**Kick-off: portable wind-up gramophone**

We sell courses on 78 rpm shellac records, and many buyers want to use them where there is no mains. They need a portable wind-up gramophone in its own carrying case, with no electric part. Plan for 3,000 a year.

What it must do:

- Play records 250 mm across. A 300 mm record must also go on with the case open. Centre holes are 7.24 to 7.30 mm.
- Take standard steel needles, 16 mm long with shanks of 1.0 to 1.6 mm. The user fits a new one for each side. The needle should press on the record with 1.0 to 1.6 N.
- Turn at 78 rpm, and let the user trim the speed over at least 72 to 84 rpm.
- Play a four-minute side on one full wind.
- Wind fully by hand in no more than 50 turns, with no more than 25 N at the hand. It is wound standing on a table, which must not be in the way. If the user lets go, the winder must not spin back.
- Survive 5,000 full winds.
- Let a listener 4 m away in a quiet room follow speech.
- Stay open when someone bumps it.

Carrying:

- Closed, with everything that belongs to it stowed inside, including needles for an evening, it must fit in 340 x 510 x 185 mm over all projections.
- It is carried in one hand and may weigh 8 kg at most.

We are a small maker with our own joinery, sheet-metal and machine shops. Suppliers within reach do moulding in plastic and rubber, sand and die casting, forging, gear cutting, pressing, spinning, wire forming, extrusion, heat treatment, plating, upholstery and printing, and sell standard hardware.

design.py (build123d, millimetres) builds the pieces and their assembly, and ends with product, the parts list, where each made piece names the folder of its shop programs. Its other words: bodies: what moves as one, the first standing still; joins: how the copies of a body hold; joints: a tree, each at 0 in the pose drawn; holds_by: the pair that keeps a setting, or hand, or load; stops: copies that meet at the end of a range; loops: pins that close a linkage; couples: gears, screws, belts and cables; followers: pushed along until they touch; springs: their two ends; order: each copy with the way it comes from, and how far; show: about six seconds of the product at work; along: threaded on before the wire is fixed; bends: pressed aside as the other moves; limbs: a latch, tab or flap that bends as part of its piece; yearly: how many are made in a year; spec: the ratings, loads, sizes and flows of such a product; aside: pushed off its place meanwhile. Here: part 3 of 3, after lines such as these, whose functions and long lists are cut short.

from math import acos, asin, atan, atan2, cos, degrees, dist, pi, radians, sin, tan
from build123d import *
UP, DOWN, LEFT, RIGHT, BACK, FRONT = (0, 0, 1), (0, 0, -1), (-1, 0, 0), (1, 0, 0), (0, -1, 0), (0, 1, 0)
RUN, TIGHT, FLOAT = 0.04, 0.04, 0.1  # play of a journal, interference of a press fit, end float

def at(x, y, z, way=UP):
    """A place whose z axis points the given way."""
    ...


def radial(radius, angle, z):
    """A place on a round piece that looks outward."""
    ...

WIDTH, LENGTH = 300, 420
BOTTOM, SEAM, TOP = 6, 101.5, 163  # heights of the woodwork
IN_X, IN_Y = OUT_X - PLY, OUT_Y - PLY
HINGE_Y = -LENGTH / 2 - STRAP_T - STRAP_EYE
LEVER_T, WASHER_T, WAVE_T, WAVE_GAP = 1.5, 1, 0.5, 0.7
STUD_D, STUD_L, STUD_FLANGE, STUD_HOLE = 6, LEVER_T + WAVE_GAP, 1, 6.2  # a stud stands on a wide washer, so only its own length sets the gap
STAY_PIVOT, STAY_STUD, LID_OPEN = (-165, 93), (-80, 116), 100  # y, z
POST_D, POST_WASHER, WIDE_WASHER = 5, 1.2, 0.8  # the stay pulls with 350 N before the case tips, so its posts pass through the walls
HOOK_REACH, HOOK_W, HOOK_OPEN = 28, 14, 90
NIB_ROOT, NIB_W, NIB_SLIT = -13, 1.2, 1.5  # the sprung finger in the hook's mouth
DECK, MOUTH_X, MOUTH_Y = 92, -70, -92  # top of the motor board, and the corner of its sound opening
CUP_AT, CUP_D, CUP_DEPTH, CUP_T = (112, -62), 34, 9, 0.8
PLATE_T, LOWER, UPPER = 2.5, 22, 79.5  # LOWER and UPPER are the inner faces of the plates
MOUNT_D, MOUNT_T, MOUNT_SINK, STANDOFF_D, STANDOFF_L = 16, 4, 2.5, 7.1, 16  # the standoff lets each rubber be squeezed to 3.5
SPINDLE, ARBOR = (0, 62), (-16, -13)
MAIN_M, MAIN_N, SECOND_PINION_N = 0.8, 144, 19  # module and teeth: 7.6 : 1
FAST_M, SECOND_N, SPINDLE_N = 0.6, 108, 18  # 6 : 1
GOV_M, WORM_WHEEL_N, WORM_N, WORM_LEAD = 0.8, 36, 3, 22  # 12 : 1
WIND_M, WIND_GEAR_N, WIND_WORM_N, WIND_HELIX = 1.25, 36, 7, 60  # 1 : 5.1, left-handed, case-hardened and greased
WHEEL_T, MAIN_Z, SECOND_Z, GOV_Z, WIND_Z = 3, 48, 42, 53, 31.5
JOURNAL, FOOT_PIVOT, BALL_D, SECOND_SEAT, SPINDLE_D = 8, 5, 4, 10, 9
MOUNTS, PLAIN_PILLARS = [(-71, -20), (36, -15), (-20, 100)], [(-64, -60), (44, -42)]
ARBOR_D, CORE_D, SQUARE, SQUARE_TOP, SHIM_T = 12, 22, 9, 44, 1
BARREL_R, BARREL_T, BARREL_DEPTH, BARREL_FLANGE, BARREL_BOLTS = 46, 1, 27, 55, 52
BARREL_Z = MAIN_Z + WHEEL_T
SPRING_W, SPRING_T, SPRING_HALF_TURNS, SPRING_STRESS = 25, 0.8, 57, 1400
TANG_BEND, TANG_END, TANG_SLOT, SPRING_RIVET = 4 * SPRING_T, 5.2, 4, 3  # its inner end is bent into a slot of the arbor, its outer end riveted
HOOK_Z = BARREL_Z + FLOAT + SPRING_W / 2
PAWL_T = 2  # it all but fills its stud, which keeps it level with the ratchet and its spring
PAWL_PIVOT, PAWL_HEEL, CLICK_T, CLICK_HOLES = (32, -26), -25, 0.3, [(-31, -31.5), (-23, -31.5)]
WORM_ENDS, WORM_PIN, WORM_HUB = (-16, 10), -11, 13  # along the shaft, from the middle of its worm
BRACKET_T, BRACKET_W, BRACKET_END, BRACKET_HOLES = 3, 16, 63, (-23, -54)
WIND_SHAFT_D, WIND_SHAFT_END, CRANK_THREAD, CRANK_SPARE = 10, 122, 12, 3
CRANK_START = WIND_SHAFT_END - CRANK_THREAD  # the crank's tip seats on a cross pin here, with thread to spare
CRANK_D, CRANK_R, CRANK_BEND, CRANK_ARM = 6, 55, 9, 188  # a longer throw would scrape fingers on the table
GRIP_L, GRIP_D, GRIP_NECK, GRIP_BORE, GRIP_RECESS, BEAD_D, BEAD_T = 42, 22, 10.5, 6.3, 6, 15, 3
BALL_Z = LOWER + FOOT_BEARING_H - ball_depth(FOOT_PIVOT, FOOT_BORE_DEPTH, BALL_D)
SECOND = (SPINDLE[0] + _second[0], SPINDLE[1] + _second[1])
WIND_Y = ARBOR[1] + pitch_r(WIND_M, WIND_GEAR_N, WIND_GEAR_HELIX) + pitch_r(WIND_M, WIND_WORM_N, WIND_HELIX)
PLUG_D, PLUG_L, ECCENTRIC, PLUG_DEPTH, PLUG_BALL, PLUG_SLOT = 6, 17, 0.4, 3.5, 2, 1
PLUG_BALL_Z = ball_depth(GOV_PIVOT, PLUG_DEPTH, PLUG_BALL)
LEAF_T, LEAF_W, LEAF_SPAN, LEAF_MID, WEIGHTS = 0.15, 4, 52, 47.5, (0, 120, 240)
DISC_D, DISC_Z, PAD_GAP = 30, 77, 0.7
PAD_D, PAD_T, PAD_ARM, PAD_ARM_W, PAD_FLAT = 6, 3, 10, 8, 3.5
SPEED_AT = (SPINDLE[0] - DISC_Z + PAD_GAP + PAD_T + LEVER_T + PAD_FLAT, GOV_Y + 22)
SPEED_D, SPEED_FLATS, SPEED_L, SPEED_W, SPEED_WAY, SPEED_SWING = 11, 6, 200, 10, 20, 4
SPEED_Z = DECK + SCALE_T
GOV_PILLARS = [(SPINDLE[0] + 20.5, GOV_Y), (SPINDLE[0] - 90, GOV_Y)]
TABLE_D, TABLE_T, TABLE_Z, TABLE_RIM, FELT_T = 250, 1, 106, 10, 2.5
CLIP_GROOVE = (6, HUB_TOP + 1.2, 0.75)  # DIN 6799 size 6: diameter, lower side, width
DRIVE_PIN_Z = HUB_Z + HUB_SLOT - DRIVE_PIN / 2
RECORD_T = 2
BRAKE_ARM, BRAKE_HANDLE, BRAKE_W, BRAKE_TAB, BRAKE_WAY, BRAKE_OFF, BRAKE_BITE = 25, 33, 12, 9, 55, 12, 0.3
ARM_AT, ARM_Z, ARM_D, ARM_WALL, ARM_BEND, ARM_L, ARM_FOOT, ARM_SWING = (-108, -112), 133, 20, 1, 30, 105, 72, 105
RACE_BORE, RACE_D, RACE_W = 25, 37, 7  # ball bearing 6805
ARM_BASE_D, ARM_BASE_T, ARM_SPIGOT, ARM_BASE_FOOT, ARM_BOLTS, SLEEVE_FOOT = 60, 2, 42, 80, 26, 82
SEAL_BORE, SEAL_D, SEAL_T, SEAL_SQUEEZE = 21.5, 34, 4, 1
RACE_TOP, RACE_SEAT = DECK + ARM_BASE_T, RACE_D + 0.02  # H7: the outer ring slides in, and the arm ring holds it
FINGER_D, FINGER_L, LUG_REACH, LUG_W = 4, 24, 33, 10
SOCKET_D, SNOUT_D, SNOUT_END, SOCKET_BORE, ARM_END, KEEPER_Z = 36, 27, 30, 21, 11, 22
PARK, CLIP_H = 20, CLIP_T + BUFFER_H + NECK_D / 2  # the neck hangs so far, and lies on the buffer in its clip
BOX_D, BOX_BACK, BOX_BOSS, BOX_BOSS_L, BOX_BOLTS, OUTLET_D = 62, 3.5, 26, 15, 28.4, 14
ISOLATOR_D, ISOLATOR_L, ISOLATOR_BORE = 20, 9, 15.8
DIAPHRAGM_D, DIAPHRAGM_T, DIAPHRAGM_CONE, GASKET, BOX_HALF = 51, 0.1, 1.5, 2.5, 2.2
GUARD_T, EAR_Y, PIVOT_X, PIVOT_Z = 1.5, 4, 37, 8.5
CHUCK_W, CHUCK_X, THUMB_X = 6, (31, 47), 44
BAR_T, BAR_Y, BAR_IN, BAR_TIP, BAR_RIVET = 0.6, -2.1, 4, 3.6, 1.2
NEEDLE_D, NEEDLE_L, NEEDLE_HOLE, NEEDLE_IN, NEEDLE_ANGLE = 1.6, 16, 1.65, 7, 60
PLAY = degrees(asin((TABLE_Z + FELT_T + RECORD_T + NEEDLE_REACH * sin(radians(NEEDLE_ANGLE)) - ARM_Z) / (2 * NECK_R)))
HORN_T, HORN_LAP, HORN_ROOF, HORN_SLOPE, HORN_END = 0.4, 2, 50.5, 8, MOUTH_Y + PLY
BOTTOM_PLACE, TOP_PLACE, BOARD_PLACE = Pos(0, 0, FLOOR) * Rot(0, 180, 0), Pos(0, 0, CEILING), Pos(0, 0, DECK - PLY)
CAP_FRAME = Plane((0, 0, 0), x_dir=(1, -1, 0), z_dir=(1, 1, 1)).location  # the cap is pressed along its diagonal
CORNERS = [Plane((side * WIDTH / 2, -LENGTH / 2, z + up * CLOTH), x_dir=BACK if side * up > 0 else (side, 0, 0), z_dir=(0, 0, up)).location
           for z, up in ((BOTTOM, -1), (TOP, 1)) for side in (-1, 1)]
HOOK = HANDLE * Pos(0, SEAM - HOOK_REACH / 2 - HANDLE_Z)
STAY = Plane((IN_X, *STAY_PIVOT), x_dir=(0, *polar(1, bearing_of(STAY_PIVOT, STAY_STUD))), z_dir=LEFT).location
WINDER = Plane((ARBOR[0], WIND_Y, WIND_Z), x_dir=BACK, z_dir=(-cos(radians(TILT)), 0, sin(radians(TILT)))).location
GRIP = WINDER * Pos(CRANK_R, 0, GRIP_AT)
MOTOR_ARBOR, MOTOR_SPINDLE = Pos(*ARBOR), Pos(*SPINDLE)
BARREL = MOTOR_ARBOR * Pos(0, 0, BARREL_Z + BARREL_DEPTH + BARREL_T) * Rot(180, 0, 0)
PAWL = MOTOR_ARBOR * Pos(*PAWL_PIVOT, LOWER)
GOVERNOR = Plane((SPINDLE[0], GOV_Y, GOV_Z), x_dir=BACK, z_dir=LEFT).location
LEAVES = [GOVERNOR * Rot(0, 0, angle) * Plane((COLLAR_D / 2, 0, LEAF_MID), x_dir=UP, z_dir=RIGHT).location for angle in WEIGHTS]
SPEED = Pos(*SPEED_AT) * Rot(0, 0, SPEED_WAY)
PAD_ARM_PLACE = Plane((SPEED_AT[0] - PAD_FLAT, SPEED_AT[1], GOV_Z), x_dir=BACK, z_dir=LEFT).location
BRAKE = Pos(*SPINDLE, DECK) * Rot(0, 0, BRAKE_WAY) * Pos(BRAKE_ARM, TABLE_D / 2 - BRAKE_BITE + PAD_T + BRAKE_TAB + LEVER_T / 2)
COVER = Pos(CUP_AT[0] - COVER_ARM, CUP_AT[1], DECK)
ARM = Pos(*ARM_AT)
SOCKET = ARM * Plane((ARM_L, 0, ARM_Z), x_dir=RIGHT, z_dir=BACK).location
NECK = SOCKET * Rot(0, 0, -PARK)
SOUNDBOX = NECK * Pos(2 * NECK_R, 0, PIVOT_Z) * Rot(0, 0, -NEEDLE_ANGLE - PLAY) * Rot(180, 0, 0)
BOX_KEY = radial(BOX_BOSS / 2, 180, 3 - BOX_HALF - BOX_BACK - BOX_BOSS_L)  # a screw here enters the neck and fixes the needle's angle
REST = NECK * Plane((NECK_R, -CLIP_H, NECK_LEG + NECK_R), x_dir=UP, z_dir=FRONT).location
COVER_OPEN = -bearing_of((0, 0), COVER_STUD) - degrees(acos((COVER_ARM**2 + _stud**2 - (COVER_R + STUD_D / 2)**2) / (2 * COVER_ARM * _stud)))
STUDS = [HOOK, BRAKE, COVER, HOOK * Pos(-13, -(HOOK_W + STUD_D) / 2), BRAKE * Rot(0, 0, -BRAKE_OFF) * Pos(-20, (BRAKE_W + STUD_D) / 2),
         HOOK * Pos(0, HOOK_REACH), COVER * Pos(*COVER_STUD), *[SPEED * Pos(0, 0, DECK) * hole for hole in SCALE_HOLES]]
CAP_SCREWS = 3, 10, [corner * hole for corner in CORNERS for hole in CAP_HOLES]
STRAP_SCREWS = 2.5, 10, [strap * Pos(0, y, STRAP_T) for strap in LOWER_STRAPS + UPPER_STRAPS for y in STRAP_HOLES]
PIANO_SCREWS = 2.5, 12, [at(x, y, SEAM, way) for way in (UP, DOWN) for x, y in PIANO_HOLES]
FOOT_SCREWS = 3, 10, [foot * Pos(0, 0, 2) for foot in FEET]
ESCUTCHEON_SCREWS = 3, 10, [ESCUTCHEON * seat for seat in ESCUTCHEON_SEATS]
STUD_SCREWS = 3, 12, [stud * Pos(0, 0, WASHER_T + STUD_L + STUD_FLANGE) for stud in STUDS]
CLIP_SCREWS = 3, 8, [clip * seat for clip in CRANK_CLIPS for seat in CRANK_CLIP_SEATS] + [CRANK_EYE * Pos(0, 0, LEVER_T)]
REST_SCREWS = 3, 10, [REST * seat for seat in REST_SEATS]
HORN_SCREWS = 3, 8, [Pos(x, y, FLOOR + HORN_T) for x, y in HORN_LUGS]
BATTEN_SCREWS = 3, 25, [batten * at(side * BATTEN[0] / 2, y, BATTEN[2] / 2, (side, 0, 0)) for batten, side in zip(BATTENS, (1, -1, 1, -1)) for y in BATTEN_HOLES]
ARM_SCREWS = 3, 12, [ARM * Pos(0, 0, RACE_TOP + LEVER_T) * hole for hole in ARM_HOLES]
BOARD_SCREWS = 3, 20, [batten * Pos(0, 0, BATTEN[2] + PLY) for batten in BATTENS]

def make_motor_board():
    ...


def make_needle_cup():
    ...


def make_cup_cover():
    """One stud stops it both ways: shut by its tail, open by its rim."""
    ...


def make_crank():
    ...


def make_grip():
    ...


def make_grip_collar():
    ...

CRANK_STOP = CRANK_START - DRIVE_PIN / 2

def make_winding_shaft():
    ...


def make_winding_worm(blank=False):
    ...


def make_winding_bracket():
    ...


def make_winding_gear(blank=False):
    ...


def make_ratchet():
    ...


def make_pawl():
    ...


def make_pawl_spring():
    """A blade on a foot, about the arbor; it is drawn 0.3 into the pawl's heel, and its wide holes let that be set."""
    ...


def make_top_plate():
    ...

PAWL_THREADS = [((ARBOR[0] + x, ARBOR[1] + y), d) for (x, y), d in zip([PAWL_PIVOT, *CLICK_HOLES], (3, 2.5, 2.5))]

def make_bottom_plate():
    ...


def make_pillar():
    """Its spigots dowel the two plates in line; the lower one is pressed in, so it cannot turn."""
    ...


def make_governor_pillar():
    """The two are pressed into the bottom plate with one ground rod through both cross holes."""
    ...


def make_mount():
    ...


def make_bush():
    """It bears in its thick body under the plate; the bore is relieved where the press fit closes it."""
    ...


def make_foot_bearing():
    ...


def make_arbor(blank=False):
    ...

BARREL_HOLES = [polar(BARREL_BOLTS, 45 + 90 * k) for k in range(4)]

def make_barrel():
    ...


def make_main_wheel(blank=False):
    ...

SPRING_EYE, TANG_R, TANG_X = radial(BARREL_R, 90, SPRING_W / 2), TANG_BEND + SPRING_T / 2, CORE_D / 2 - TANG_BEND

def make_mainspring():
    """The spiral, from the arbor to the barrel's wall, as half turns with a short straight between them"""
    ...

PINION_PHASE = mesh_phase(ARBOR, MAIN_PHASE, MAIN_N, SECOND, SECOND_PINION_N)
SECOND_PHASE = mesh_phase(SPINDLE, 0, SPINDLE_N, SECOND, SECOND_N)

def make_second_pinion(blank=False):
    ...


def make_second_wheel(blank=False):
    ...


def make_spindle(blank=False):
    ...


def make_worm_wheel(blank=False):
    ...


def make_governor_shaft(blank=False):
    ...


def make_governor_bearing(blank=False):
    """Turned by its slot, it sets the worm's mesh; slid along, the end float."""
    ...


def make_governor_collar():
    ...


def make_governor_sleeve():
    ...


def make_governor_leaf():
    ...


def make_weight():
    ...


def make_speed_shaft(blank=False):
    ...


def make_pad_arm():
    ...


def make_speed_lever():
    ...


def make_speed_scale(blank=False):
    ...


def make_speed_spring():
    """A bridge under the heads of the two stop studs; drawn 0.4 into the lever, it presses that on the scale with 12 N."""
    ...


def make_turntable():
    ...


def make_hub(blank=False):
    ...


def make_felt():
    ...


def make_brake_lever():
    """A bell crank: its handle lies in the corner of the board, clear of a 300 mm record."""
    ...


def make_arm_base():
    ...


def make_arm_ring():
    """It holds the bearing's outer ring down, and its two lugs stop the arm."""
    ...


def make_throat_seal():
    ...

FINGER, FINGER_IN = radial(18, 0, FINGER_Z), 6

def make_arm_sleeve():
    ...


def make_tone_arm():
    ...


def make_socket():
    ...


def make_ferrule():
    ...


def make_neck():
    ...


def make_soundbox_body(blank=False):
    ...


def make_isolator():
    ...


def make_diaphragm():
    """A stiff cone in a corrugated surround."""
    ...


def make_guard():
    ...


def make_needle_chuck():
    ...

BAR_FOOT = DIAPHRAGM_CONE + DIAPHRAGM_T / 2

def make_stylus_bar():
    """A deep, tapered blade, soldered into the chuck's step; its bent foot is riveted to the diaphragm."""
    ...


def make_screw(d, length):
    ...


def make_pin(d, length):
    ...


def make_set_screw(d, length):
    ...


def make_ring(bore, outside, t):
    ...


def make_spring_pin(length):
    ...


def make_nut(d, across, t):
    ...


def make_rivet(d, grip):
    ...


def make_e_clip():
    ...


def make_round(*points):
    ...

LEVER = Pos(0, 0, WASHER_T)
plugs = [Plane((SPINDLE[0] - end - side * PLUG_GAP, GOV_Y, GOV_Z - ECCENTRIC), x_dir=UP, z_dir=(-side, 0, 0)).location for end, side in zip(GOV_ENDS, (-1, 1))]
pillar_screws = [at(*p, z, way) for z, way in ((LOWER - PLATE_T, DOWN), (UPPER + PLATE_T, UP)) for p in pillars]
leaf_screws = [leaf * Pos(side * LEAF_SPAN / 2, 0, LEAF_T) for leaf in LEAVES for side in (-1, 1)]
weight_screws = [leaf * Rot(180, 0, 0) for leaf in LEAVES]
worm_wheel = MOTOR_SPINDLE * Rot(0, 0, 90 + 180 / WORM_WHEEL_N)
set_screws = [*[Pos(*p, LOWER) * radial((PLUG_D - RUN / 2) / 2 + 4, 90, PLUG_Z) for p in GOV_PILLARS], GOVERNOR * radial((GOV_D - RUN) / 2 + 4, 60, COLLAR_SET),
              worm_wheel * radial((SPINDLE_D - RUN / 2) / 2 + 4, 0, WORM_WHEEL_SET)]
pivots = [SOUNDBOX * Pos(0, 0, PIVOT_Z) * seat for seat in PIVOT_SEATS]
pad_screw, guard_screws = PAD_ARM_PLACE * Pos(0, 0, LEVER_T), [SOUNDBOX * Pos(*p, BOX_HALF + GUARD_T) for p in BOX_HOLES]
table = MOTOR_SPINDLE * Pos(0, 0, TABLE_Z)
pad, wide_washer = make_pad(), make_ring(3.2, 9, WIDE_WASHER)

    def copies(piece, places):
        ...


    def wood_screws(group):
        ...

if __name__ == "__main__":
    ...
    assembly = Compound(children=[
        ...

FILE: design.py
        *wood_screws(BATTEN_SCREWS),  # Batten screw
        BOARD_PLACE * make_motor_board(),  # Motor board-1
        *wood_screws(BOARD_SCREWS),  # Board screw
        Pos(*CUP_AT, DECK - CUP_DEPTH) * make_needle_cup(),  # Needle cup-1
        COVER * LEVER * make_cup_cover(),  # Cup cover-1
        Pos(0, 0, LOWER - PLATE_T) * make_bottom_plate(),  # Bottom plate-1
        Pos(0, 0, UPPER) * make_top_plate(),  # Top plate-1
        *copies(make_pillar(), [Pos(*p, LOWER) for p in PLAIN_PILLARS]),  # Pillar

        *copies(make_governor_pillar(), [Pos(*p, LOWER) for p in GOV_PILLARS]),  # Governor pillar
        *copies(make_screw(4, 10), pillar_screws),  # Pillar screw
        *copies(make_ring(4, STANDOFF_D, STANDOFF_L), [Pos(*p, UPPER) for p in MOUNTS]),  # Standoff
        *copies(make_mount(), [Pos(*p, z) for z in (UPPER + PLATE_T, DECK) for p in MOUNTS]),  # Mount
        *copies(make_ring(4.3, MOUNT_D, 1), [Pos(*p, UPPER + STANDOFF_L) for p in MOUNTS]),  # Motor washer
        *copies(make_screw(4, 10), [Pos(*p, UPPER + STANDOFF_L + 1) for p in MOUNTS]),  # Motor screw
        Pos(*SPINDLE, UPPER) * make_bush(),  # Bush-1
        *copies(make_foot_bearing(), [Pos(*SPINDLE, LOWER), Pos(*SECOND, LOWER), at(*SECOND, UPPER, DOWN)]),  # Foot bearing
        *copies(Sphere(BALL_D / 2), [Pos(*p, BALL_Z) for p in (SPINDLE, SECOND)]),  # Ball
        WINDER * make_crank(),  # Crank-1

        GRIP * Pos(0, 0, -BEAD_T - FLOAT) * make_grip_collar(),  # Grip collar-1
        GRIP * make_grip(),  # Grip-1
        GRIP * Pos(0, 0, GRIP_L - GRIP_RECESS + 0.3) * make_screw(4, 8),  # Grip screw-1
        WINDER * make_winding_shaft(),  # Winding shaft-1
        WINDER * radial(0, 0, CRANK_STOP) * make_spring_pin(10),  # Crank stop-1
        WINDER * Rot(0, 0, 180) * make_winding_worm(),  # Winding worm-1
        WINDER * radial(0, 0, WORM_PIN) * make_spring_pin(12),  # Worm pin-1
        Pos(ARBOR[0], WIND_Y, LOWER) * make_winding_bracket(),  # Winding bracket-1
        *copies(make_screw(4, 6), [at(ARBOR[0] + x, WIND_Y, LOWER - PLATE_T, DOWN) for x in BRACKET_HOLES]),  # Bracket screw
        MOTOR_ARBOR * make_arbor(),  # Arbor-1
        MOTOR_ARBOR * make_winding_gear(),  # Winding gear-1

        MOTOR_ARBOR * Pos(0, 0, LOWER) * make_ring(ARBOR_D, 18, SHIM_T),  # Thrust washer-1
        MOTOR_ARBOR * Pos(0, 0, LOWER + SHIM_T) * make_ratchet(),  # Ratchet-1
        PAWL * LEVER * make_pawl(),  # Pawl-1
        PAWL * LEVER * Pos(0, 0, STUD_L + STUD_FLANGE) * make_screw(3, 10),  # Pawl screw-1
        PAWL * at(0, 0, -PLATE_T, DOWN) * make_nut(3, 5.5, 2.4),  # Pawl nut-1
        MOTOR_ARBOR * Pos(0, 0, LOWER) * make_pawl_spring(),  # Pawl spring-1
        *copies(make_screw(2.5, 3), [Pos(*p, LOWER + CLICK_T) for p, _ in PAWL_THREADS[1:]]),  # Spring screw
        BARREL * make_barrel(),  # Barrel-1
        MOTOR_ARBOR * Pos(0, 0, BARREL_Z + FLOAT) * make_mainspring(),  # Mainspring-1
        MOTOR_ARBOR * radial(BARREL_R + BARREL_T, 90, HOOK_Z) * make_rivet(SPRING_RIVET, BARREL_T + SPRING_T),  # Spring rivet-1
        MOTOR_ARBOR * Pos(0, 0, MAIN_Z) * make_main_wheel(),  # Main wheel-1
        *copies(make_screw(2.5, 4), [MOTOR_ARBOR * Pos(*p, BARREL_Z + BARREL_T) for p in BARREL_HOLES]),  # Barrel screw
        Pos(*SECOND) * Rot(0, 0, PINION_PHASE) * make_second_pinion(),  # Second pinion-1
        Pos(*SECOND, SECOND_Z) * Rot(0, 0, SECOND_PHASE) * make_second_wheel(),  # Second wheel-1
        MOTOR_SPINDLE * make_spindle(),  # Spindle-1
        worm_wheel * make_worm_wheel(),  # Worm wheel-1
        MOTOR_SPINDLE * radial(0, 90, DRIVE_PIN_Z) * make_spring_pin(18),  # Drive pin-1
        GOVERNOR * make_governor_shaft(),  # Governor shaft-1
        *copies(make_governor_bearing(), plugs),  # Governor bearing
        *copies(Sphere(PLUG_BALL / 2), [plug * Pos(ECCENTRIC, 0, PLUG_BALL_Z) for plug in plugs]),  # Thrust ball
        GOVERNOR * make_governor_collar(),  # Governor collar-1
        GOVERNOR * make_governor_sleeve(),  # Governor sleeve-1
        *copies(make_governor_leaf(), LEAVES),  # Governor leaf
        *copies(make_weight(), [leaf * Pos(0, 0, LEAF_T) for leaf in LEAVES]),  # Weight
        *copies(make_screw(2, 3), leaf_screws),  # Leaf screw
        *copies(make_screw(2, 4), weight_screws),  # Weight screw
        *copies(make_set_screw(3, 4), set_screws),  # Set screw
        Pos(*SPEED_AT) * make_speed_shaft(),  # Speed shaft-1
        PAD_ARM_PLACE * make_pad_arm(),  # Pad arm-1
        *copies(make_screw(3, 6), [pad_screw, Pos(*SPEED_AT, SPEED_Z + LEVER_T + WIDE_WASHER)]),  # Speed screw
        Pos(*SPEED_AT, SPEED_Z + LEVER_T) * wide_washer,  # Lever washer-1
        *copies(pad, [pad_screw * Pos(PAD_ARM, 0), BRAKE * at(-BRAKE_ARM, -BRAKE_TAB - LEVER_T / 2, WASHER_T + 7, BACK)]),  # Pad
        SPEED * Pos(0, 0, SPEED_Z) * make_speed_lever(),  # Speed lever-1
        SPEED * Pos(0, 0, DECK) * make_speed_scale(),  # Speed scale-1
        SPEED * Pos(0, 0, SPEED_Z) * make_speed_spring(),  # Speed spring-1
        table * Rot(180, 0, 0) * make_turntable(),  # Turntable-1
        MOTOR_SPINDLE * make_hub(),  # Hub-1
        table * make_felt(),  # Felt-1
        MOTOR_SPINDLE * Pos(0, 0, CLIP_GROOVE[1]) * make_e_clip(),  # Turntable clip-1
        table * Pos(0, 0, FELT_T) * make_ring(7.25, TABLE_D, RECORD_T),  # Record-1
        BRAKE * LEVER * make_brake_lever(),  # Brake lever-1
        ARM * make_arm_base(),  # Arm base-1
        ARM * Pos(0, 0, ARM_BASE_FOOT - SEAL_T) * make_throat_seal(),  # Throat seal-1
        *wood_screws(ARM_SCREWS),  # Arm screw
        ARM * Pos(0, 0, RACE_TOP) * make_arm_ring(),  # Arm ring-1
        ARM * Pos(0, 0, RACE_TOP - RACE_W) * make_ring(29, RACE_D, RACE_W),  # Arm bearing outer-1
        ARM * Pos(0, 0, RACE_TOP - RACE_W) * make_ring(RACE_BORE, 28.8, RACE_W),  # Arm bearing inner-1
        ARM * make_arm_sleeve(),  # Arm sleeve-1
        ARM * FINGER * Pos(0, 0, -FINGER_IN) * make_pin(FINGER_D, FINGER_L),  # Arm finger-1
        ARM * make_tone_arm(),  # Tone arm-1
        SOCKET * make_socket(),  # Socket-1
        SOCKET * radial(SNOUT_D / 2, 90, KEEPER_Z) * make_screw(3, 4),  # Keeper screw-1
        NECK * make_ferrule(),  # Ferrule-1
        NECK * make_neck(),  # Neck-1
        SOUNDBOX * Pos(0, 0, -BOX_HALF - BOX_BACK - ISOLATOR_L) * make_isolator(),  # Isolator-1
        SOUNDBOX * BOX_KEY * make_screw(2.5, 6),  # Key screw-1
        SOUNDBOX * make_soundbox_body(),  # Soundbox body-1
        *copies(Torus((DIAPHRAGM_D - GASKET) / 2, GASKET / 2), [SOUNDBOX * Pos(0, 0, side * (BOX_HALF + DIAPHRAGM_T / 2) / 2) for side in (-1, 1)]),  # Gasket
        SOUNDBOX * make_diaphragm(),  # Diaphragm-1
        SOUNDBOX * Pos(0, 0, BOX_HALF) * make_guard(),  # Guard-1
        *copies(make_screw(2, 6), guard_screws),  # Guard screw
        SOUNDBOX * Pos(0, 0, PIVOT_Z) * make_needle_chuck(),  # Needle chuck-1
        SOUNDBOX * make_stylus_bar(),  # Stylus bar-1
        SOUNDBOX * Pos(0, 0, BAR_FOOT + BAR_T) * make_rivet(BAR_RIVET, BAR_T + DIAPHRAGM_T),  # Diaphragm rivet-1
        *copies(make_round((0, -0.78), (1.5, 0.72), (1.5, 7.2), (0, 7.2)), pivots),  # Pivot screw
        *copies(make_nut(3, 5.5, 2.4), [pivot * Pos(0, 0, EAR_Y + GUARD_T - CHUCK_W / 2) for pivot in pivots]),  # Lock nut
        SOUNDBOX * at(CHUCK_X[1] - NEEDLE_IN, 0, PIVOT_Z, RIGHT) * make_round((0, 0), (NEEDLE_D / 2, 0), (NEEDLE_D / 2, NEEDLE_L - 5), (0.08, NEEDLE_L), (0, NEEDLE_L)),  # Needle-1
        SOUNDBOX * Pos(THUMB_X, 0, PIVOT_Z + NEEDLE_D / 2) * make_round((0, 0), (1, 0), (1, 6), (4.5, 6), (4.5, 8), (0, 8)),  # Thumb screw-1
    ])

# ---- The product
WOOD, SHEET, BAR, TURNED_BRASS, DRAWN_BRASS = "poplar plywood", "steel DC01", "free-cutting steel 11SMnPb30", "brass C360", "brass C260"
BLACK, LEATHERCLOTH, BRONZED = "black paint", "#1e1f1d fabric", "#66583a brass"
MADE = [  # material, finish, pieces
    (WOOD, BLACK, "Bottom, Base left, Base right, Base back, Base front, Lid top, Lid left, Lid right, Lid back, Lid front, Baffle"),
    (WOOD, "mahogany", "Motor board"), ("beech", "beech", "Batten"), ("beech", BLACK, "Grip"),
    ("fabric", LEATHERCLOTH, "Base cloth, Lid cloth, Top cloth, Bottom cloth"),
    ("leather", "black leather", "Handle"), ("felt", "#24503a felt", "Felt, Pad"), ("rubber NR", "black rubber", "Mount, Isolator"), ("foam", "black rubber", "Throat seal"),
    (SHEET, BRONZED, "Corner cap, Lower strap, Upper strap, Handle loop"), ("spring steel", BRONZED, "Hook"),
    (SHEET, "nickel", "Stay, Crank eye, Needle cup, Cup cover, Speed lever, Speed scale, Turntable, Brake lever, Arm ring, Arm rest, Stylus bar"),
    (SHEET, "zinc steel", "Top plate, Bottom plate, Barrel, Pad arm"), ("structural steel S355", "zinc steel", "Winding bracket"),
    ("galvanised steel DX51D", "zinc steel", "Horn floor, Horn wall, Horn roof"),
    ("alloy steel 42CrMo4", "blackened steel", "Crank"), ("mild steel S235", "blackened steel", "Grip collar"),
    ("steel C45", "steel", "Main wheel, Ratchet, Pawl, Arbor"),
    ("case-hardening steel 16MnCr5", "steel", "Spindle, Second pinion, Governor shaft, Winding worm, Winding gear"),
    ("spring steel", "blackened steel", "Mainspring, Governor leaf, Pawl spring, Speed spring, Clip, Crank clip"),
    (BAR, "zinc steel", "Pillar, Governor pillar, Winding shaft, Speed shaft"), (BAR, "nickel", "Stud, Stay post"),
    (TURNED_BRASS, "brass", "Bush, Foot bearing, Second wheel, Worm wheel, Governor bearing, Governor collar, Governor sleeve, Weight"),
    (TURNED_BRASS, "nickel", "Escutcheon, Arm base, Arm sleeve, Socket, Ferrule, Needle chuck"),
    (DRAWN_BRASS, "nickel", "Tone arm, Neck, Guard"), (DRAWN_BRASS, "brass", "Throat, Throat flange, Hub"),
    ("zinc", "nickel", "Soundbox body"), ("aluminium 5052-H32", "aluminium", "Diaphragm"),
]
pieces = {name: {"folder": name.lower().replace(" ", "_"), "material": material, "finish": finish} for material, finish, names in MADE for name in names.split(", ")}
for name in ("Mainspring", "Governor leaf", "Pawl spring", "Speed spring", "Clip", "Crank clip", "Diaphragm"):
    pieces[name]["flexible"] = True
pieces["Hub"]["set"] = True


def thread(male, d, pitch, start, end):
    return [{"male": male, "d": d, "pitch": pitch, "from": start, "to": end}]


pieces["Crank"]["threads"] = thread(True, CRANK_D, 1, [0, 0, CRANK_START], [0, 0, CRANK_START + CRANK_THREAD + CRANK_SPARE])
pieces["Winding shaft"]["threads"] = thread(False, CRANK_D, 1, [0, 0, CRANK_START - 2], [0, 0, CRANK_START + CRANK_THREAD])
for name, (d, length, _), finish in (
        ("Cap screw", CAP_SCREWS, BRONZED), ("Strap screw", STRAP_SCREWS, BRONZED), ("Piano screw", PIANO_SCREWS, BRONZED),
        ("Foot screw", FOOT_SCREWS, "nickel"), ("Escutcheon screw", ESCUTCHEON_SCREWS, "nickel"), ("Stud screw", STUD_SCREWS, "nickel"), ("Clip screw", CLIP_SCREWS, "nickel"),
        ("Rest screw", REST_SCREWS, "nickel"), ("Horn screw", HORN_SCREWS, "nickel"), ("Batten screw", BATTEN_SCREWS, "nickel"), ("Arm screw", ARM_SCREWS, "nickel"), ("Board screw", BOARD_SCREWS, "nickel")):
    pieces[name] = {"bought": f"WOOD {d}x{length}", "finish": finish} if d < 3 else {
        "bought": f"slotted round head wood screw {d} x {length}", "material": "steel", "finish": finish, "threads": thread(True, d, -1.35, [0, 0, 0], [0, 0, -length])}
pieces |= {name: {"bought": part} for name, part in {
    "Pillar screw": "ISO7045 M4x10", "Motor screw": "ISO7045 M4x10", "Grip screw": "ISO7045 M4x8", "Bracket screw": "ISO7045 M4x6", "Pawl screw": "ISO7045 M3x10",
    "Spring screw": "ISO7045 M2.5x3", "Keeper screw": "ISO7045 M3x4", "Speed screw": "ISO7045 M3x6", "Barrel screw": "ISO7045 M2.5x4", "Leaf screw": "ISO7045 M2x3", "Weight screw": "ISO7045 M2x4",
    "Guard screw": "ISO7045 M2x6", "Key screw": "ISO7045 M2.5x6", "Post screw": "ISO7045 M3x8", "Set screw": "ISO4026 M3x4", "Standoff": "STANDOFF M4x16",
    "Lock nut": "ISO4032 M3", "Loop nut": "ISO4032 M3", "Pawl nut": "ISO4032 M3", "Buffer nut": "ISO4032 M3", "Wave washer": "DIN137 M6", "Turntable clip": "DIN6799 6",
    "Strap pin": "ISO2338 2.5x18", "Arm finger": "ISO2338 4x24", "Spring rivet": "RIVET 3x1.8", "Diaphragm rivet": "RIVET 1.2x0.7",
    "Ball": "BALL 4", "Thrust ball": "BALL 2", "Gasket": "ORING 46x2.5", "Arm bearing outer": "BEARING 6805", "Arm bearing inner": "BEARING 6805"}.items()}
pieces |= {name: {"bought": f"coiled spring pin {size}, ISO 8750", "material": "spring steel", "finish": "steel"}
           for name, size in (("Crank stop", "3 x 10"), ("Worm pin", "3 x 12"), ("Drive pin", "3 x 18"))}
pieces |= {name: {"bought": f"wide washer {size}", "material": "steel", "finish": "nickel"}
           for name, size in (("Lever washer", "3.2 x 9 x 0.8, ISO 7093"), ("Outer washer", "3.2 x 9 x 0.8, ISO 7093"), ("Loop washer", "3.2 x 9 x 0.8, ISO 7093"), ("Post washer", "5.3 x 15 x 1.2, ISO 7093"),
                              ("Stud washer", "3.2 x 12 x 1"), ("Motor washer", "4.3 x 16 x 1"))}
pieces |= {
    "Piano hinge base leaf": {"bought": "continuous hinge 230 x 24", "material": "steel", "finish": BRONZED},
    "Piano hinge lid leaf": {"bought": "continuous hinge 230 x 24", "material": "steel", "finish": BRONZED},
    "Loop screw": {"bought": "ISO7045 M3x10", "finish": BRONZED},
    "Foot": {"bought": "screw-on rubber foot 19 x 5", "material": "rubber", "finish": "black rubber"},
    "Buffer": {"bought": "rubber buffer 8 x 13 with steel stud M3 x 6", "material": "rubber", "finish": "black rubber", "threads": thread(True, 3, 0.5, [0, 0, 0], [0, 0, -6])},
    "Thrust washer": {"bought": "shim washer 12 x 18 x 1, DIN 988", "material": "hardened steel", "finish": "steel"},
    "Pivot screw": {"bought": "cone point set screw M3 x 8, ISO 7434", "material": "hardened steel", "finish": "steel", "threads": thread(True, 3, 0.5, [0, 0, 0.72], [0, 0, 7.2])},
    "Thumb screw": {"bought": "knurled thumb screw M2 x 6, DIN 653", "material": "steel", "finish": "nickel", "threads": thread(True, 2, 0.4, [0, 0, 0], [0, 0, 6])},
    "Needle": {"bought": "gramophone needle 1.6 x 16", "material": "hardened steel", "finish": "steel"},
    "Record": {"bought": "78 rpm record, 250 mm", "material": "shellac", "grams": 180, "finish": "black plastic", "prop": True},
}

def named(text):
    """'Hook, Stud 7 8' gives Hook-1, Stud-7, Stud-8."""
    names = []
    for item in text.split(", "):
        numbers = [word for word in item.split() if word.isdigit()]
        names += [f"{item.rstrip(' 0123456789')}-{n}" for n in numbers or [1]]
    return names


def joined(kind, *pairs):
    return [[a, b, kind] for first, second in pairs for a in named(first) for b in named(second)]


def way_of(place):
    return list(Plane(place).z_dir)


def hinge(name, on, place, span=None, **more):
    return {"name": name, "type": "hinge", "on": on, "moves": name, "at": list(place.position), "axis": way_of(place), **({"range": span} if span else {}), **more}


def put(text, way=UP, travel=120, **more):
    return {"put": [text] if text[0] == "@" else named(text), "from": way_of(way) if isinstance(way, Location) else list(way), "travel": travel, **more}


def each(name, places, first=1, travel=30):
    return [put(f"{name} {k}", place, travel) for k, place in enumerate(places, first)]


def group(name, *steps):
    return {"group": name, "steps": list(steps)}


def stud_steps(k, lever=None):
    stack = [lever, f"Wave washer {k}"] if lever else []
    return [put(name, STUDS[k - 1], 30) for name in [f"Stud washer {k}", *stack, f"Stud {k}", f"Stud screw {k}"]]


LID = named("Lid top, Lid left, Lid right, Lid back, Lid front, Lid cloth, Top cloth, Corner cap 3 4, Cap screw 5 6 7 8, "
            "Piano hinge lid leaf, Piano screw 5 6 7 8, Crank clip 1 2, Crank eye, Clip screw 1 2 3 4 5, Stay post 2, Post washer 2, Outer washer 2, Post screw 2")
LID_UP = {name: [0, -LENGTH, 100] for name in LID}

OPEN, LIFTED, FLIPPED = {"lid": LID_OPEN}, PARK + PLAY + 10, 180 + PARK - 38.4
NIB_Y = HOOK_REACH - (STUD_HOLE + NIB_W) / 2
OUTWARD, FACE, PIVOT = way_of(WINDER), way_of(SOUNDBOX), SOUNDBOX * at(PIVOT_X, 0, PIVOT_Z, FRONT)
product = {
    "name": "Portable wind-up gramophone",
    "yearly": 3000,
    "pieces": pieces,
    "bodies": {
        "case": named("Bottom"),
        "lid": LID + named("Upper strap 1 2, Strap screw 5 6 7 8, Stud washer 6, Stud 6, Stud screw 6"),
        "stay": named("Stay"), "hook": named("Hook"), "cover": named("Cup cover"), "brake": named("Brake lever, Pad 2"),
        "speed": named("Speed shaft, Pad arm, Pad 1, Speed screw 1 2, Lever washer, Speed lever"),
        "crank": named("Crank, Grip collar, Grip screw, Winding shaft, Crank stop, Winding worm, Worm pin"), "grip": named("Grip"),
        "arbor": named("Arbor, Winding gear, Ratchet"), "pawl": named("Pawl"),
        "barrel": named("Barrel, Main wheel, Barrel screw 1 2 3 4, Spring rivet, Mainspring"),
        "second": named("Second pinion, Second wheel"),
        "turntable": named("Spindle, Worm wheel, Set screw 4, Drive pin, Hub, Turntable, Felt, Turntable clip, Record"),
        "governor": named("Governor shaft, Governor collar, Set screw 3, Governor leaf 1 2 3, Weight 1 2 3, Weight screw 1 2 3, Leaf screw 1 3 5"),
        "sleeve": named("Governor sleeve, Leaf screw 2 4 6"),
        "arm": named("Arm bearing inner, Arm sleeve, Arm finger, Tone arm, Socket, Keeper screw"),
        "neck": named("Ferrule, Neck, Isolator, Key screw, Soundbox body, Gasket 1 2, Diaphragm, Guard, Guard screw 1 2 3 4, Pivot screw 1 2, Lock nut 1 2"),
        "stylus": named("Needle chuck, Stylus bar, Diaphragm rivet, Needle, Thumb screw"),
    },
    "joins": [
        *joined("glue", ("Bottom, Base back, Base front", "Base left, Base right"), ("Bottom", "Base back, Base front, Bottom cloth, Baffle"),
                ("Lid top, Lid back, Lid front", "Lid left, Lid right"), ("Lid top", "Lid back, Lid front, Top cloth"),
                ("Base cloth", "Base left, Base right, Base back, Base front"), ("Lid cloth", "Lid left, Lid right, Lid back, Lid front"),
                ("Base left", "Batten 1 3, Baffle"), ("Base right", "Batten 2 4, Baffle"), ("Motor board", "Needle cup"), ("Turntable", "Felt"),
                ("Pad arm", "Pad 1"), ("Brake lever", "Pad 2"), ("Soundbox body", "Isolator"), ("Arm base", "Throat seal")),
        *joined("solder", ("Horn wall", "Horn floor, Horn roof"), ("Horn roof, Throat flange", "Throat"), ("Tone arm", "Arm sleeve, Socket"), ("Neck", "Ferrule"), ("Needle chuck", "Stylus bar"), ("Crank", "Grip collar")),
        *joined("press", ("Top plate", "Bush, Foot bearing 3, Standoff 1 2 3"), ("Bottom plate", "Foot bearing 1 2, Pillar 1 2, Governor pillar 1 2"), ("Second pinion", "Second wheel"),
                ("Spindle", "Drive pin"), ("Winding shaft, Winding worm", "Worm pin"), ("Winding shaft", "Crank stop"), ("Arm sleeve", "Arm bearing inner, Arm finger"), ("Neck", "Isolator")),
        *joined("crimp", ("Lower strap 1", "Strap pin 1"), ("Lower strap 2", "Strap pin 2")),
        *joined("stake", ("Hub", "Turntable")), *joined("snap", ("Turntable clip", "Spindle")), *joined("rests", ("Record", "Felt")),
    ],
    "joints": [
        hinge("hook", "case", HOOK, [0, HOOK_OPEN], holds_by=named("Wave washer 1, Hook")),
        hinge("lid", "case", at(0, HINGE_Y, SEAM, RIGHT), [0, LID_OPEN], after={"hook": HOOK_OPEN}, holds_by=named("Stay, Stay post 2")),
        hinge("stay", "case", STAY),
        hinge("cover", "case", COVER * Rot(180, 0, 0), [0, COVER_OPEN], holds_by=named("Wave washer 3, Cup cover")),
        hinge("brake", "case", BRAKE * Rot(180, 0, 0), [0, BRAKE_OFF], holds_by=named("Wave washer 2, Brake lever")),
        hinge("speed", "case", SPEED * Pos(0, 0, UPPER), [-SPEED_SWING, SPEED_SWING], holds_by=named("Speed spring, Speed lever")),
        hinge("crank", "case", WINDER * Rot(180, 0, 0)),  # it winds one way only, for 45 turns, and unscrews when turned back
        hinge("grip", "crank", GRIP),
        hinge("arbor", "case", at(*ARBOR, LOWER, DOWN)),
        hinge("pawl", "case", PAWL, [-1, 7]),  # it only rides on the ratchet and has no stops of its own
        hinge("turntable", "case", at(*SPINDLE, UPPER, DOWN), after={"brake": BRAKE_OFF}),  # one wind gives 390 turns
        hinge("second", "case", at(*SECOND, UPPER)),
        hinge("barrel", "case", at(*ARBOR, BARREL_Z, DOWN)),
        hinge("governor", "case", GOVERNOR),
        # The weights draw the sleeve until it meets the pad: this far at 78 rpm, twice as far at the fastest setting
        {"name": "sleeve", "type": "slide", "on": "governor", "moves": "sleeve", "at": list((GOVERNOR * Pos(0, 0, DISC_Z)).position), "axis": list(RIGHT), "range": [0, PAD_GAP], "holds_by": "load"},
        hinge("arm", "case", at(*ARM_AT, RACE_TOP), [0, ARM_SWING], after={**OPEN, "neck": LIFTED}),
        hinge("neck", "arm", SOCKET, [0, FLIPPED], after=OPEN, holds_by="hand"),
        hinge("stylus", "neck", PIVOT, [-0.2, 0.2], holds_by="load"),  # the groove's swing; nothing stops it but the diaphragm's stiffness
    ],
    # The sleeve's stop at 0 is where its leaves lie flat
    "stops": [{"joint": joint, "at": end, "between": named(pair)} for joint, end, pair in (
        ("hook", 0, "Hook, Stud 6"), ("hook", HOOK_OPEN, "Hook, Stud 4"), ("lid", 0, "Lid cloth, Base cloth"), ("lid", LID_OPEN, "Stay, Stay post 2"),
        ("brake", 0, "Pad 2, Turntable"), ("brake", BRAKE_OFF, "Brake lever, Stud 5"), ("speed", -SPEED_SWING, "Speed lever, Stud 8"),
        ("speed", SPEED_SWING, "Speed lever, Stud 9"), ("sleeve", 0, "Governor sleeve, Governor bearing 2"), ("sleeve", PAD_GAP, "Governor sleeve, Pad 1"),
        ("cover", 0, "Cup cover, Stud 7"), ("cover", COVER_OPEN, "Cup cover, Stud 7"),
        ("arm", 0, "Arm finger, Arm ring"), ("arm", ARM_SWING, "Arm finger, Arm ring"), ("neck", 0, "Neck, Buffer"), ("neck", FLIPPED, "Guard, Tone arm"))],
    "loops": [{"type": "slot", "between": ["stay", "lid"], "at": [IN_X, *STAY_STUD], "axis": list(RIGHT), "along": list(Plane(STAY).x_dir)}],
    "couples": [
        {"follows": "arbor", "drive": "crank", "ratio": WIND_WORM_N / WIND_GEAR_N, "between": named("Winding gear, Winding worm")},
        {"follows": "second", "drive": "turntable", "ratio": SPINDLE_N / SECOND_N, "between": named("Second wheel, Spindle")},
        {"follows": "barrel", "drive": "second", "ratio": SECOND_PINION_N / MAIN_N, "between": named("Main wheel, Second pinion")},
        {"follows": "governor", "drive": "turntable", "ratio": WORM_WHEEL_N / WORM_N, "between": named("Governor shaft, Worm wheel")},
    ],
    "limbs": [{"name": "nib", "of": "Hook-1", "box": [[NIB_ROOT, NIB_Y - 1.2, -1], [5, NIB_Y + 1.2, 3]], "at": list((HOOK * Pos(NIB_ROOT, NIB_Y, WASHER_T)).position),
               "axis": list(BACK), "range": [0, 1.8]}],
    "followers": [{"joint": "pawl", "between": named("Pawl, Ratchet"), "toward": -1}, {"joint": "nib", "between": named("Hook, Stud 6"), "toward": -1}],
    "bends": [named("Clip, Neck"), named("Speed spring, Speed lever")],
    "springs": [
        {"copy": "Pawl spring-1", "from": ["case", [*PAWL_THREADS[2][0], LOWER]], "to": ["pawl", [ARBOR[0] + 3, ARBOR[1] + PAWL_HEEL, LOWER + WASHER_T + PAWL_T / 2]]},
        {"copy": "Diaphragm-1", "from": ["neck", list((SOUNDBOX * Pos(-DIAPHRAGM_D / 2, 0)).position)], "to": ["stylus", list((SOUNDBOX * Pos(0, 0, DIAPHRAGM_CONE)).position)]},
        # Its ends are hooked here, but all 5 m of it bend between them: 275 N mm for each turn of the arbor
        {"copy": "Mainspring-1", "from": ["arbor", [ARBOR[0] + TANG_X, ARBOR[1] - TANG_BEND, HOOK_Z]], "to": ["barrel", [ARBOR[0], ARBOR[1] + BARREL_R, HOOK_Z]]},
        *[{"copy": f"Governor leaf-{k}", "from": ["governor", list((leaf * Pos(-LEAF_SPAN / 2, 0)).position)], "to": ["sleeve", list((leaf * Pos(LEAF_SPAN / 2, 0)).position)]}
          for k, leaf in enumerate(LEAVES, 1)],
    ],
    "order": [
        group("lid", put("Lid top"), put("Lid left, Lid right", DOWN), put("Lid back, Lid front", DOWN), put("Lid cloth", in_place="wound"), put("Top cloth"),
              *each("Corner cap", [corner * CAP_FRAME for corner in CORNERS[2:]], 3), *each("Cap screw", CAP_SCREWS[2][4:], 5),
              put("Crank clip 1 2, Crank eye", DOWN), put("Clip screw 1 2 3 4 5", DOWN),
              put("Post washer 2", LEFT, 30), put("Stay", LEFT, 30), put("Stay post 2", LEFT, 30), put("Outer washer 2", RIGHT), put("Post screw 2", RIGHT),
              put("Piano hinge base leaf, Piano hinge lid leaf", DOWN),
              put("Piano screw 5 6 7 8", DOWN, 30, aside={"Piano hinge base leaf-1": [0, -30, 0]})),
        group("horn", put("Horn floor"), put("Horn wall"), put("Horn roof"), put("Throat"), put("Throat flange")),
        # The spring's end is riveted before the rest is wound in
        group("barrel", put("Barrel"), put("Mainspring", DOWN, in_place="wound"), put("Spring rivet", FRONT, 20), put("Arbor", DOWN),
              put("Main wheel", DOWN), put("Barrel screw 1 2 3 4")),
        *[group(f"weight {k}", put(f"Weight {k}"), put(f"Governor leaf {k}", leaf * Rot(180, 0, 0), 20), put(f"Weight screw {k}", leaf * Rot(180, 0, 0), 20)) for k, leaf in enumerate(LEAVES, 1)],
        group("governor", put("Governor shaft"), put("Governor collar", LEFT), put("Set screw 3", GOVERNOR * radial(1, 60, 0), 20), put("Governor sleeve", LEFT),
              *[step for k, leaf in enumerate(LEAVES, 1) for step in (put(f"@weight {k}", leaf, 30), put(f"Leaf screw {2 * k - 1} {2 * k}", leaf, 30))]),
        group("winding shaft", put("Winding shaft"), put("Crank stop", FRONT, 30)),
        group("winder", put("Winding bracket"), put("@winding shaft", OUTWARD, 90), put("Winding worm", WINDER * Rot(180, 0, 0), 40), put("Worm pin", FRONT, 30)),
        group("second", put("Second pinion"), put("Second wheel", DOWN)),
        group("spindle", put("Spindle"), put("Worm wheel"), put("Set screw 4", Rot(0, 0, 90 + 180 / WORM_WHEEL_N) * radial(1, 0, 0), 30)),
        group("regulator", put("Speed shaft"), put("Pad arm", LEFT), put("Speed screw 1", LEFT), put("Pad 1", LEFT)),
        group("top plate", put("Top plate"), put("Bush, Foot bearing 3, Standoff 1 2 3", DOWN)),
        *[group(f"bearing {k}", put(f"Governor bearing {k}"), put(f"Thrust ball {k}", way, 10)) for k, way in ((1, LEFT), (2, RIGHT))],
        group("motor", put("Bottom plate"), put("Foot bearing 1 2, Pillar 1 2, Governor pillar 1 2"), put("Pillar screw 1 2 3 4", DOWN), put("Ball 1 2"), put("@winder"), put("Bracket screw 1 2", DOWN),
              put("Thrust washer"), put("Ratchet"), put("Stud washer 8"), put("Pawl"), put("Stud 10"), put("Pawl screw"), put("Pawl nut", DOWN), put("Pawl spring", BACK), put("Spring screw 1 2"),
              {"put": named("Winding gear"), "path": [[0, -4, 0], [0, 0, 80]]}, put("@second"), put("@spindle"), put("@barrel"),
              put("@governor", FRONT), put("@bearing 1", RIGHT), put("@bearing 2", LEFT), put("Set screw 1 2", FRONT),
              put("@regulator"), put("@top plate"), put("Pillar screw 5 6 7 8"), put("Drive pin", FRONT)),
        group("brake", put("Brake lever"), put("Pad 2", BRAKE * at(0, 0, 0, BACK))),
        group("turntable", put("Hub"), put("Turntable"), put("Felt")),
        group("board", put("Motor board"), put("Mount 1 2 3", DOWN), put("@motor", DOWN), put("Mount 4 5 6"), put("Motor washer 1 2 3"), put("Motor screw 1 2 3"),
              put("Speed scale"), put("Speed lever"), put("Lever washer"), put("Speed screw 2"), put("Speed spring"), put("Stud 8 9"), put("Stud screw 8 9"),
              *stud_steps(2, "@brake"), *stud_steps(5), put("Needle cup"), put("Stud washer 7"), *stud_steps(3, "Cup cover"), put("Stud 7"), put("Stud screw 7")),
        group("rest", put("Arm rest"), put("Clip", REST), put("Buffer", REST), put("Buffer nut", REST * Rot(180, 0, 0))),
        group("stylus", put("Needle chuck"), put("Stylus bar", PIVOT * Rot(180, 0, 0)), put("Thumb screw", FACE), put("Needle", SOUNDBOX * at(0, 0, 0, RIGHT))),
        group("face", put("Guard"), put("@stylus", FACE), put("Pivot screw 1", PIVOT * Rot(180, 0, 0)), put("Pivot screw 2", PIVOT), put("Lock nut 1", PIVOT * Rot(180, 0, 0)), put("Lock nut 2", PIVOT),
              put("Gasket 2", BACK), put("Diaphragm", BACK), put("Diaphragm rivet", BACK)),
        group("soundbox", put("Soundbox body"), put("Isolator", BACK), put("Gasket 1", FACE), put("@face", FACE), put("Guard screw 1 2 3 4", FACE)),
        group("neck", put("Neck"), put("Ferrule", FRONT), put("@soundbox", FRONT), put("Key screw", SOUNDBOX * BOX_KEY)),
        group("arm", put("Tone arm"), put("Arm sleeve", DOWN), put("Socket", RIGHT), put("Arm finger", RIGHT), put("Arm ring", DOWN), put("Arm bearing inner, Arm bearing outer", DOWN),
              put("@neck", BACK), put("Keeper screw")),
        group("arm base", put("Arm base"), put("Throat seal", DOWN)),
        *[group(f"strap {k}", put(f"Lower strap {k}"), put(f"Upper strap {k}"), put(f"Strap pin {k}", RIGHT)) for k in (1, 2)],
        group("crank", put("Crank"), put("Grip collar", OUTWARD), put("Grip", OUTWARD), put("Grip screw", OUTWARD)),
        put("Bottom"), put("Base left, Base right"), put("Base back, Base front"), put("Base cloth", in_place="wound"), put("Bottom cloth", DOWN),
        *each("Corner cap", [corner * CAP_FRAME for corner in CORNERS[:2]]), *each("Cap screw", CAP_SCREWS[2][:4]), put("Foot 1 2 3 4", DOWN), put("Foot screw 1 2 3 4", DOWN),
        put("Handle", FRONT), put("Handle loop 1 2", FRONT), put("Loop screw 1 2 3 4", FRONT), put("Loop washer 1 2 3 4", BACK), put("Loop nut 1 2 3 4", BACK), put("Escutcheon", LEFT), put("Escutcheon screw 1 2", LEFT),
        put("@rest"), {"put": named("Rest screw 1 2"), "path": [[0, 40, 0], [0, 0, 80]]}, put("@horn"), put("Horn screw 1 2 3"), put("Baffle"), put("Batten 1 2 3 4"), *each("Batten screw", BATTEN_SCREWS[2]), put("@board"), put("Board screw 1 2 3 4"),
        put("@turntable"), {"put": named("Turntable clip"), "path": [[-8, 0, 0], [0, 0, 80]]}, put("Post washer 1", LEFT, 10),
        put("@arm base"), put("@arm"), put("Arm screw 1 2 3"), put("Record"), put("@lid"),
        put("Piano screw 1 2 3 4", UP, 30, aside=LID_UP), {"put": named("Stay post 1"), "path": [[-15, 0, 0], [0, 0, 80]], "aside": LID_UP}, put("Outer washer 1", RIGHT), put("Post screw 1", RIGHT),
        put("@strap 1", BACK), put("@strap 2", BACK), put("Strap screw 1 2 3 4 5 6 7 8", BACK),
        put("Stud washer 6", FRONT), *stud_steps(1, "Hook"), *stud_steps(4), put("Stud 6", FRONT), put("Stud screw 6", FRONT), put("@crank", OUTWARD),
    ],
    "spec": {
        "size": [None, None, 160], "grams": 7500,
        "work": [{"drive": "crank", "by": "hand", "out": "arbor", "newtons": 3700}],
        "loads": [{"on": "Handle-1", "newtons": 80, "way": list(FRONT)}, {"joint": "crank", "newtons": 25}, {"joint": "barrel", "newton_metres": 3.7}],
        "flows": [{"of": "air", "in": list((SOUNDBOX * Pos(4, 0, -BOX_HALF - BOX_BACK)).position), "out": [80, HORN_END + 10, 35], "bore": 12}],
    },
    "show": [
        {"move": {"hook": HOOK_OPEN}, "seconds": 0.4}, {"move": {"lid": LID_OPEN}, "seconds": 1}, {"move": {"crank": 720}, "seconds": 1.2, "steady": True},
        {"move": {"neck": LIFTED, "brake": BRAKE_OFF}, "seconds": 0.5}, {"move": {"arm": 91, "turntable": 280, "sleeve": PAD_GAP}, "seconds": 0.6},
        {"move": {"neck": PARK + PLAY, "turntable": 470}, "seconds": 0.4, "steady": True}, {"move": {"arm": 80, "turntable": 1400}, "seconds": 2, "steady": True},
    ],
}
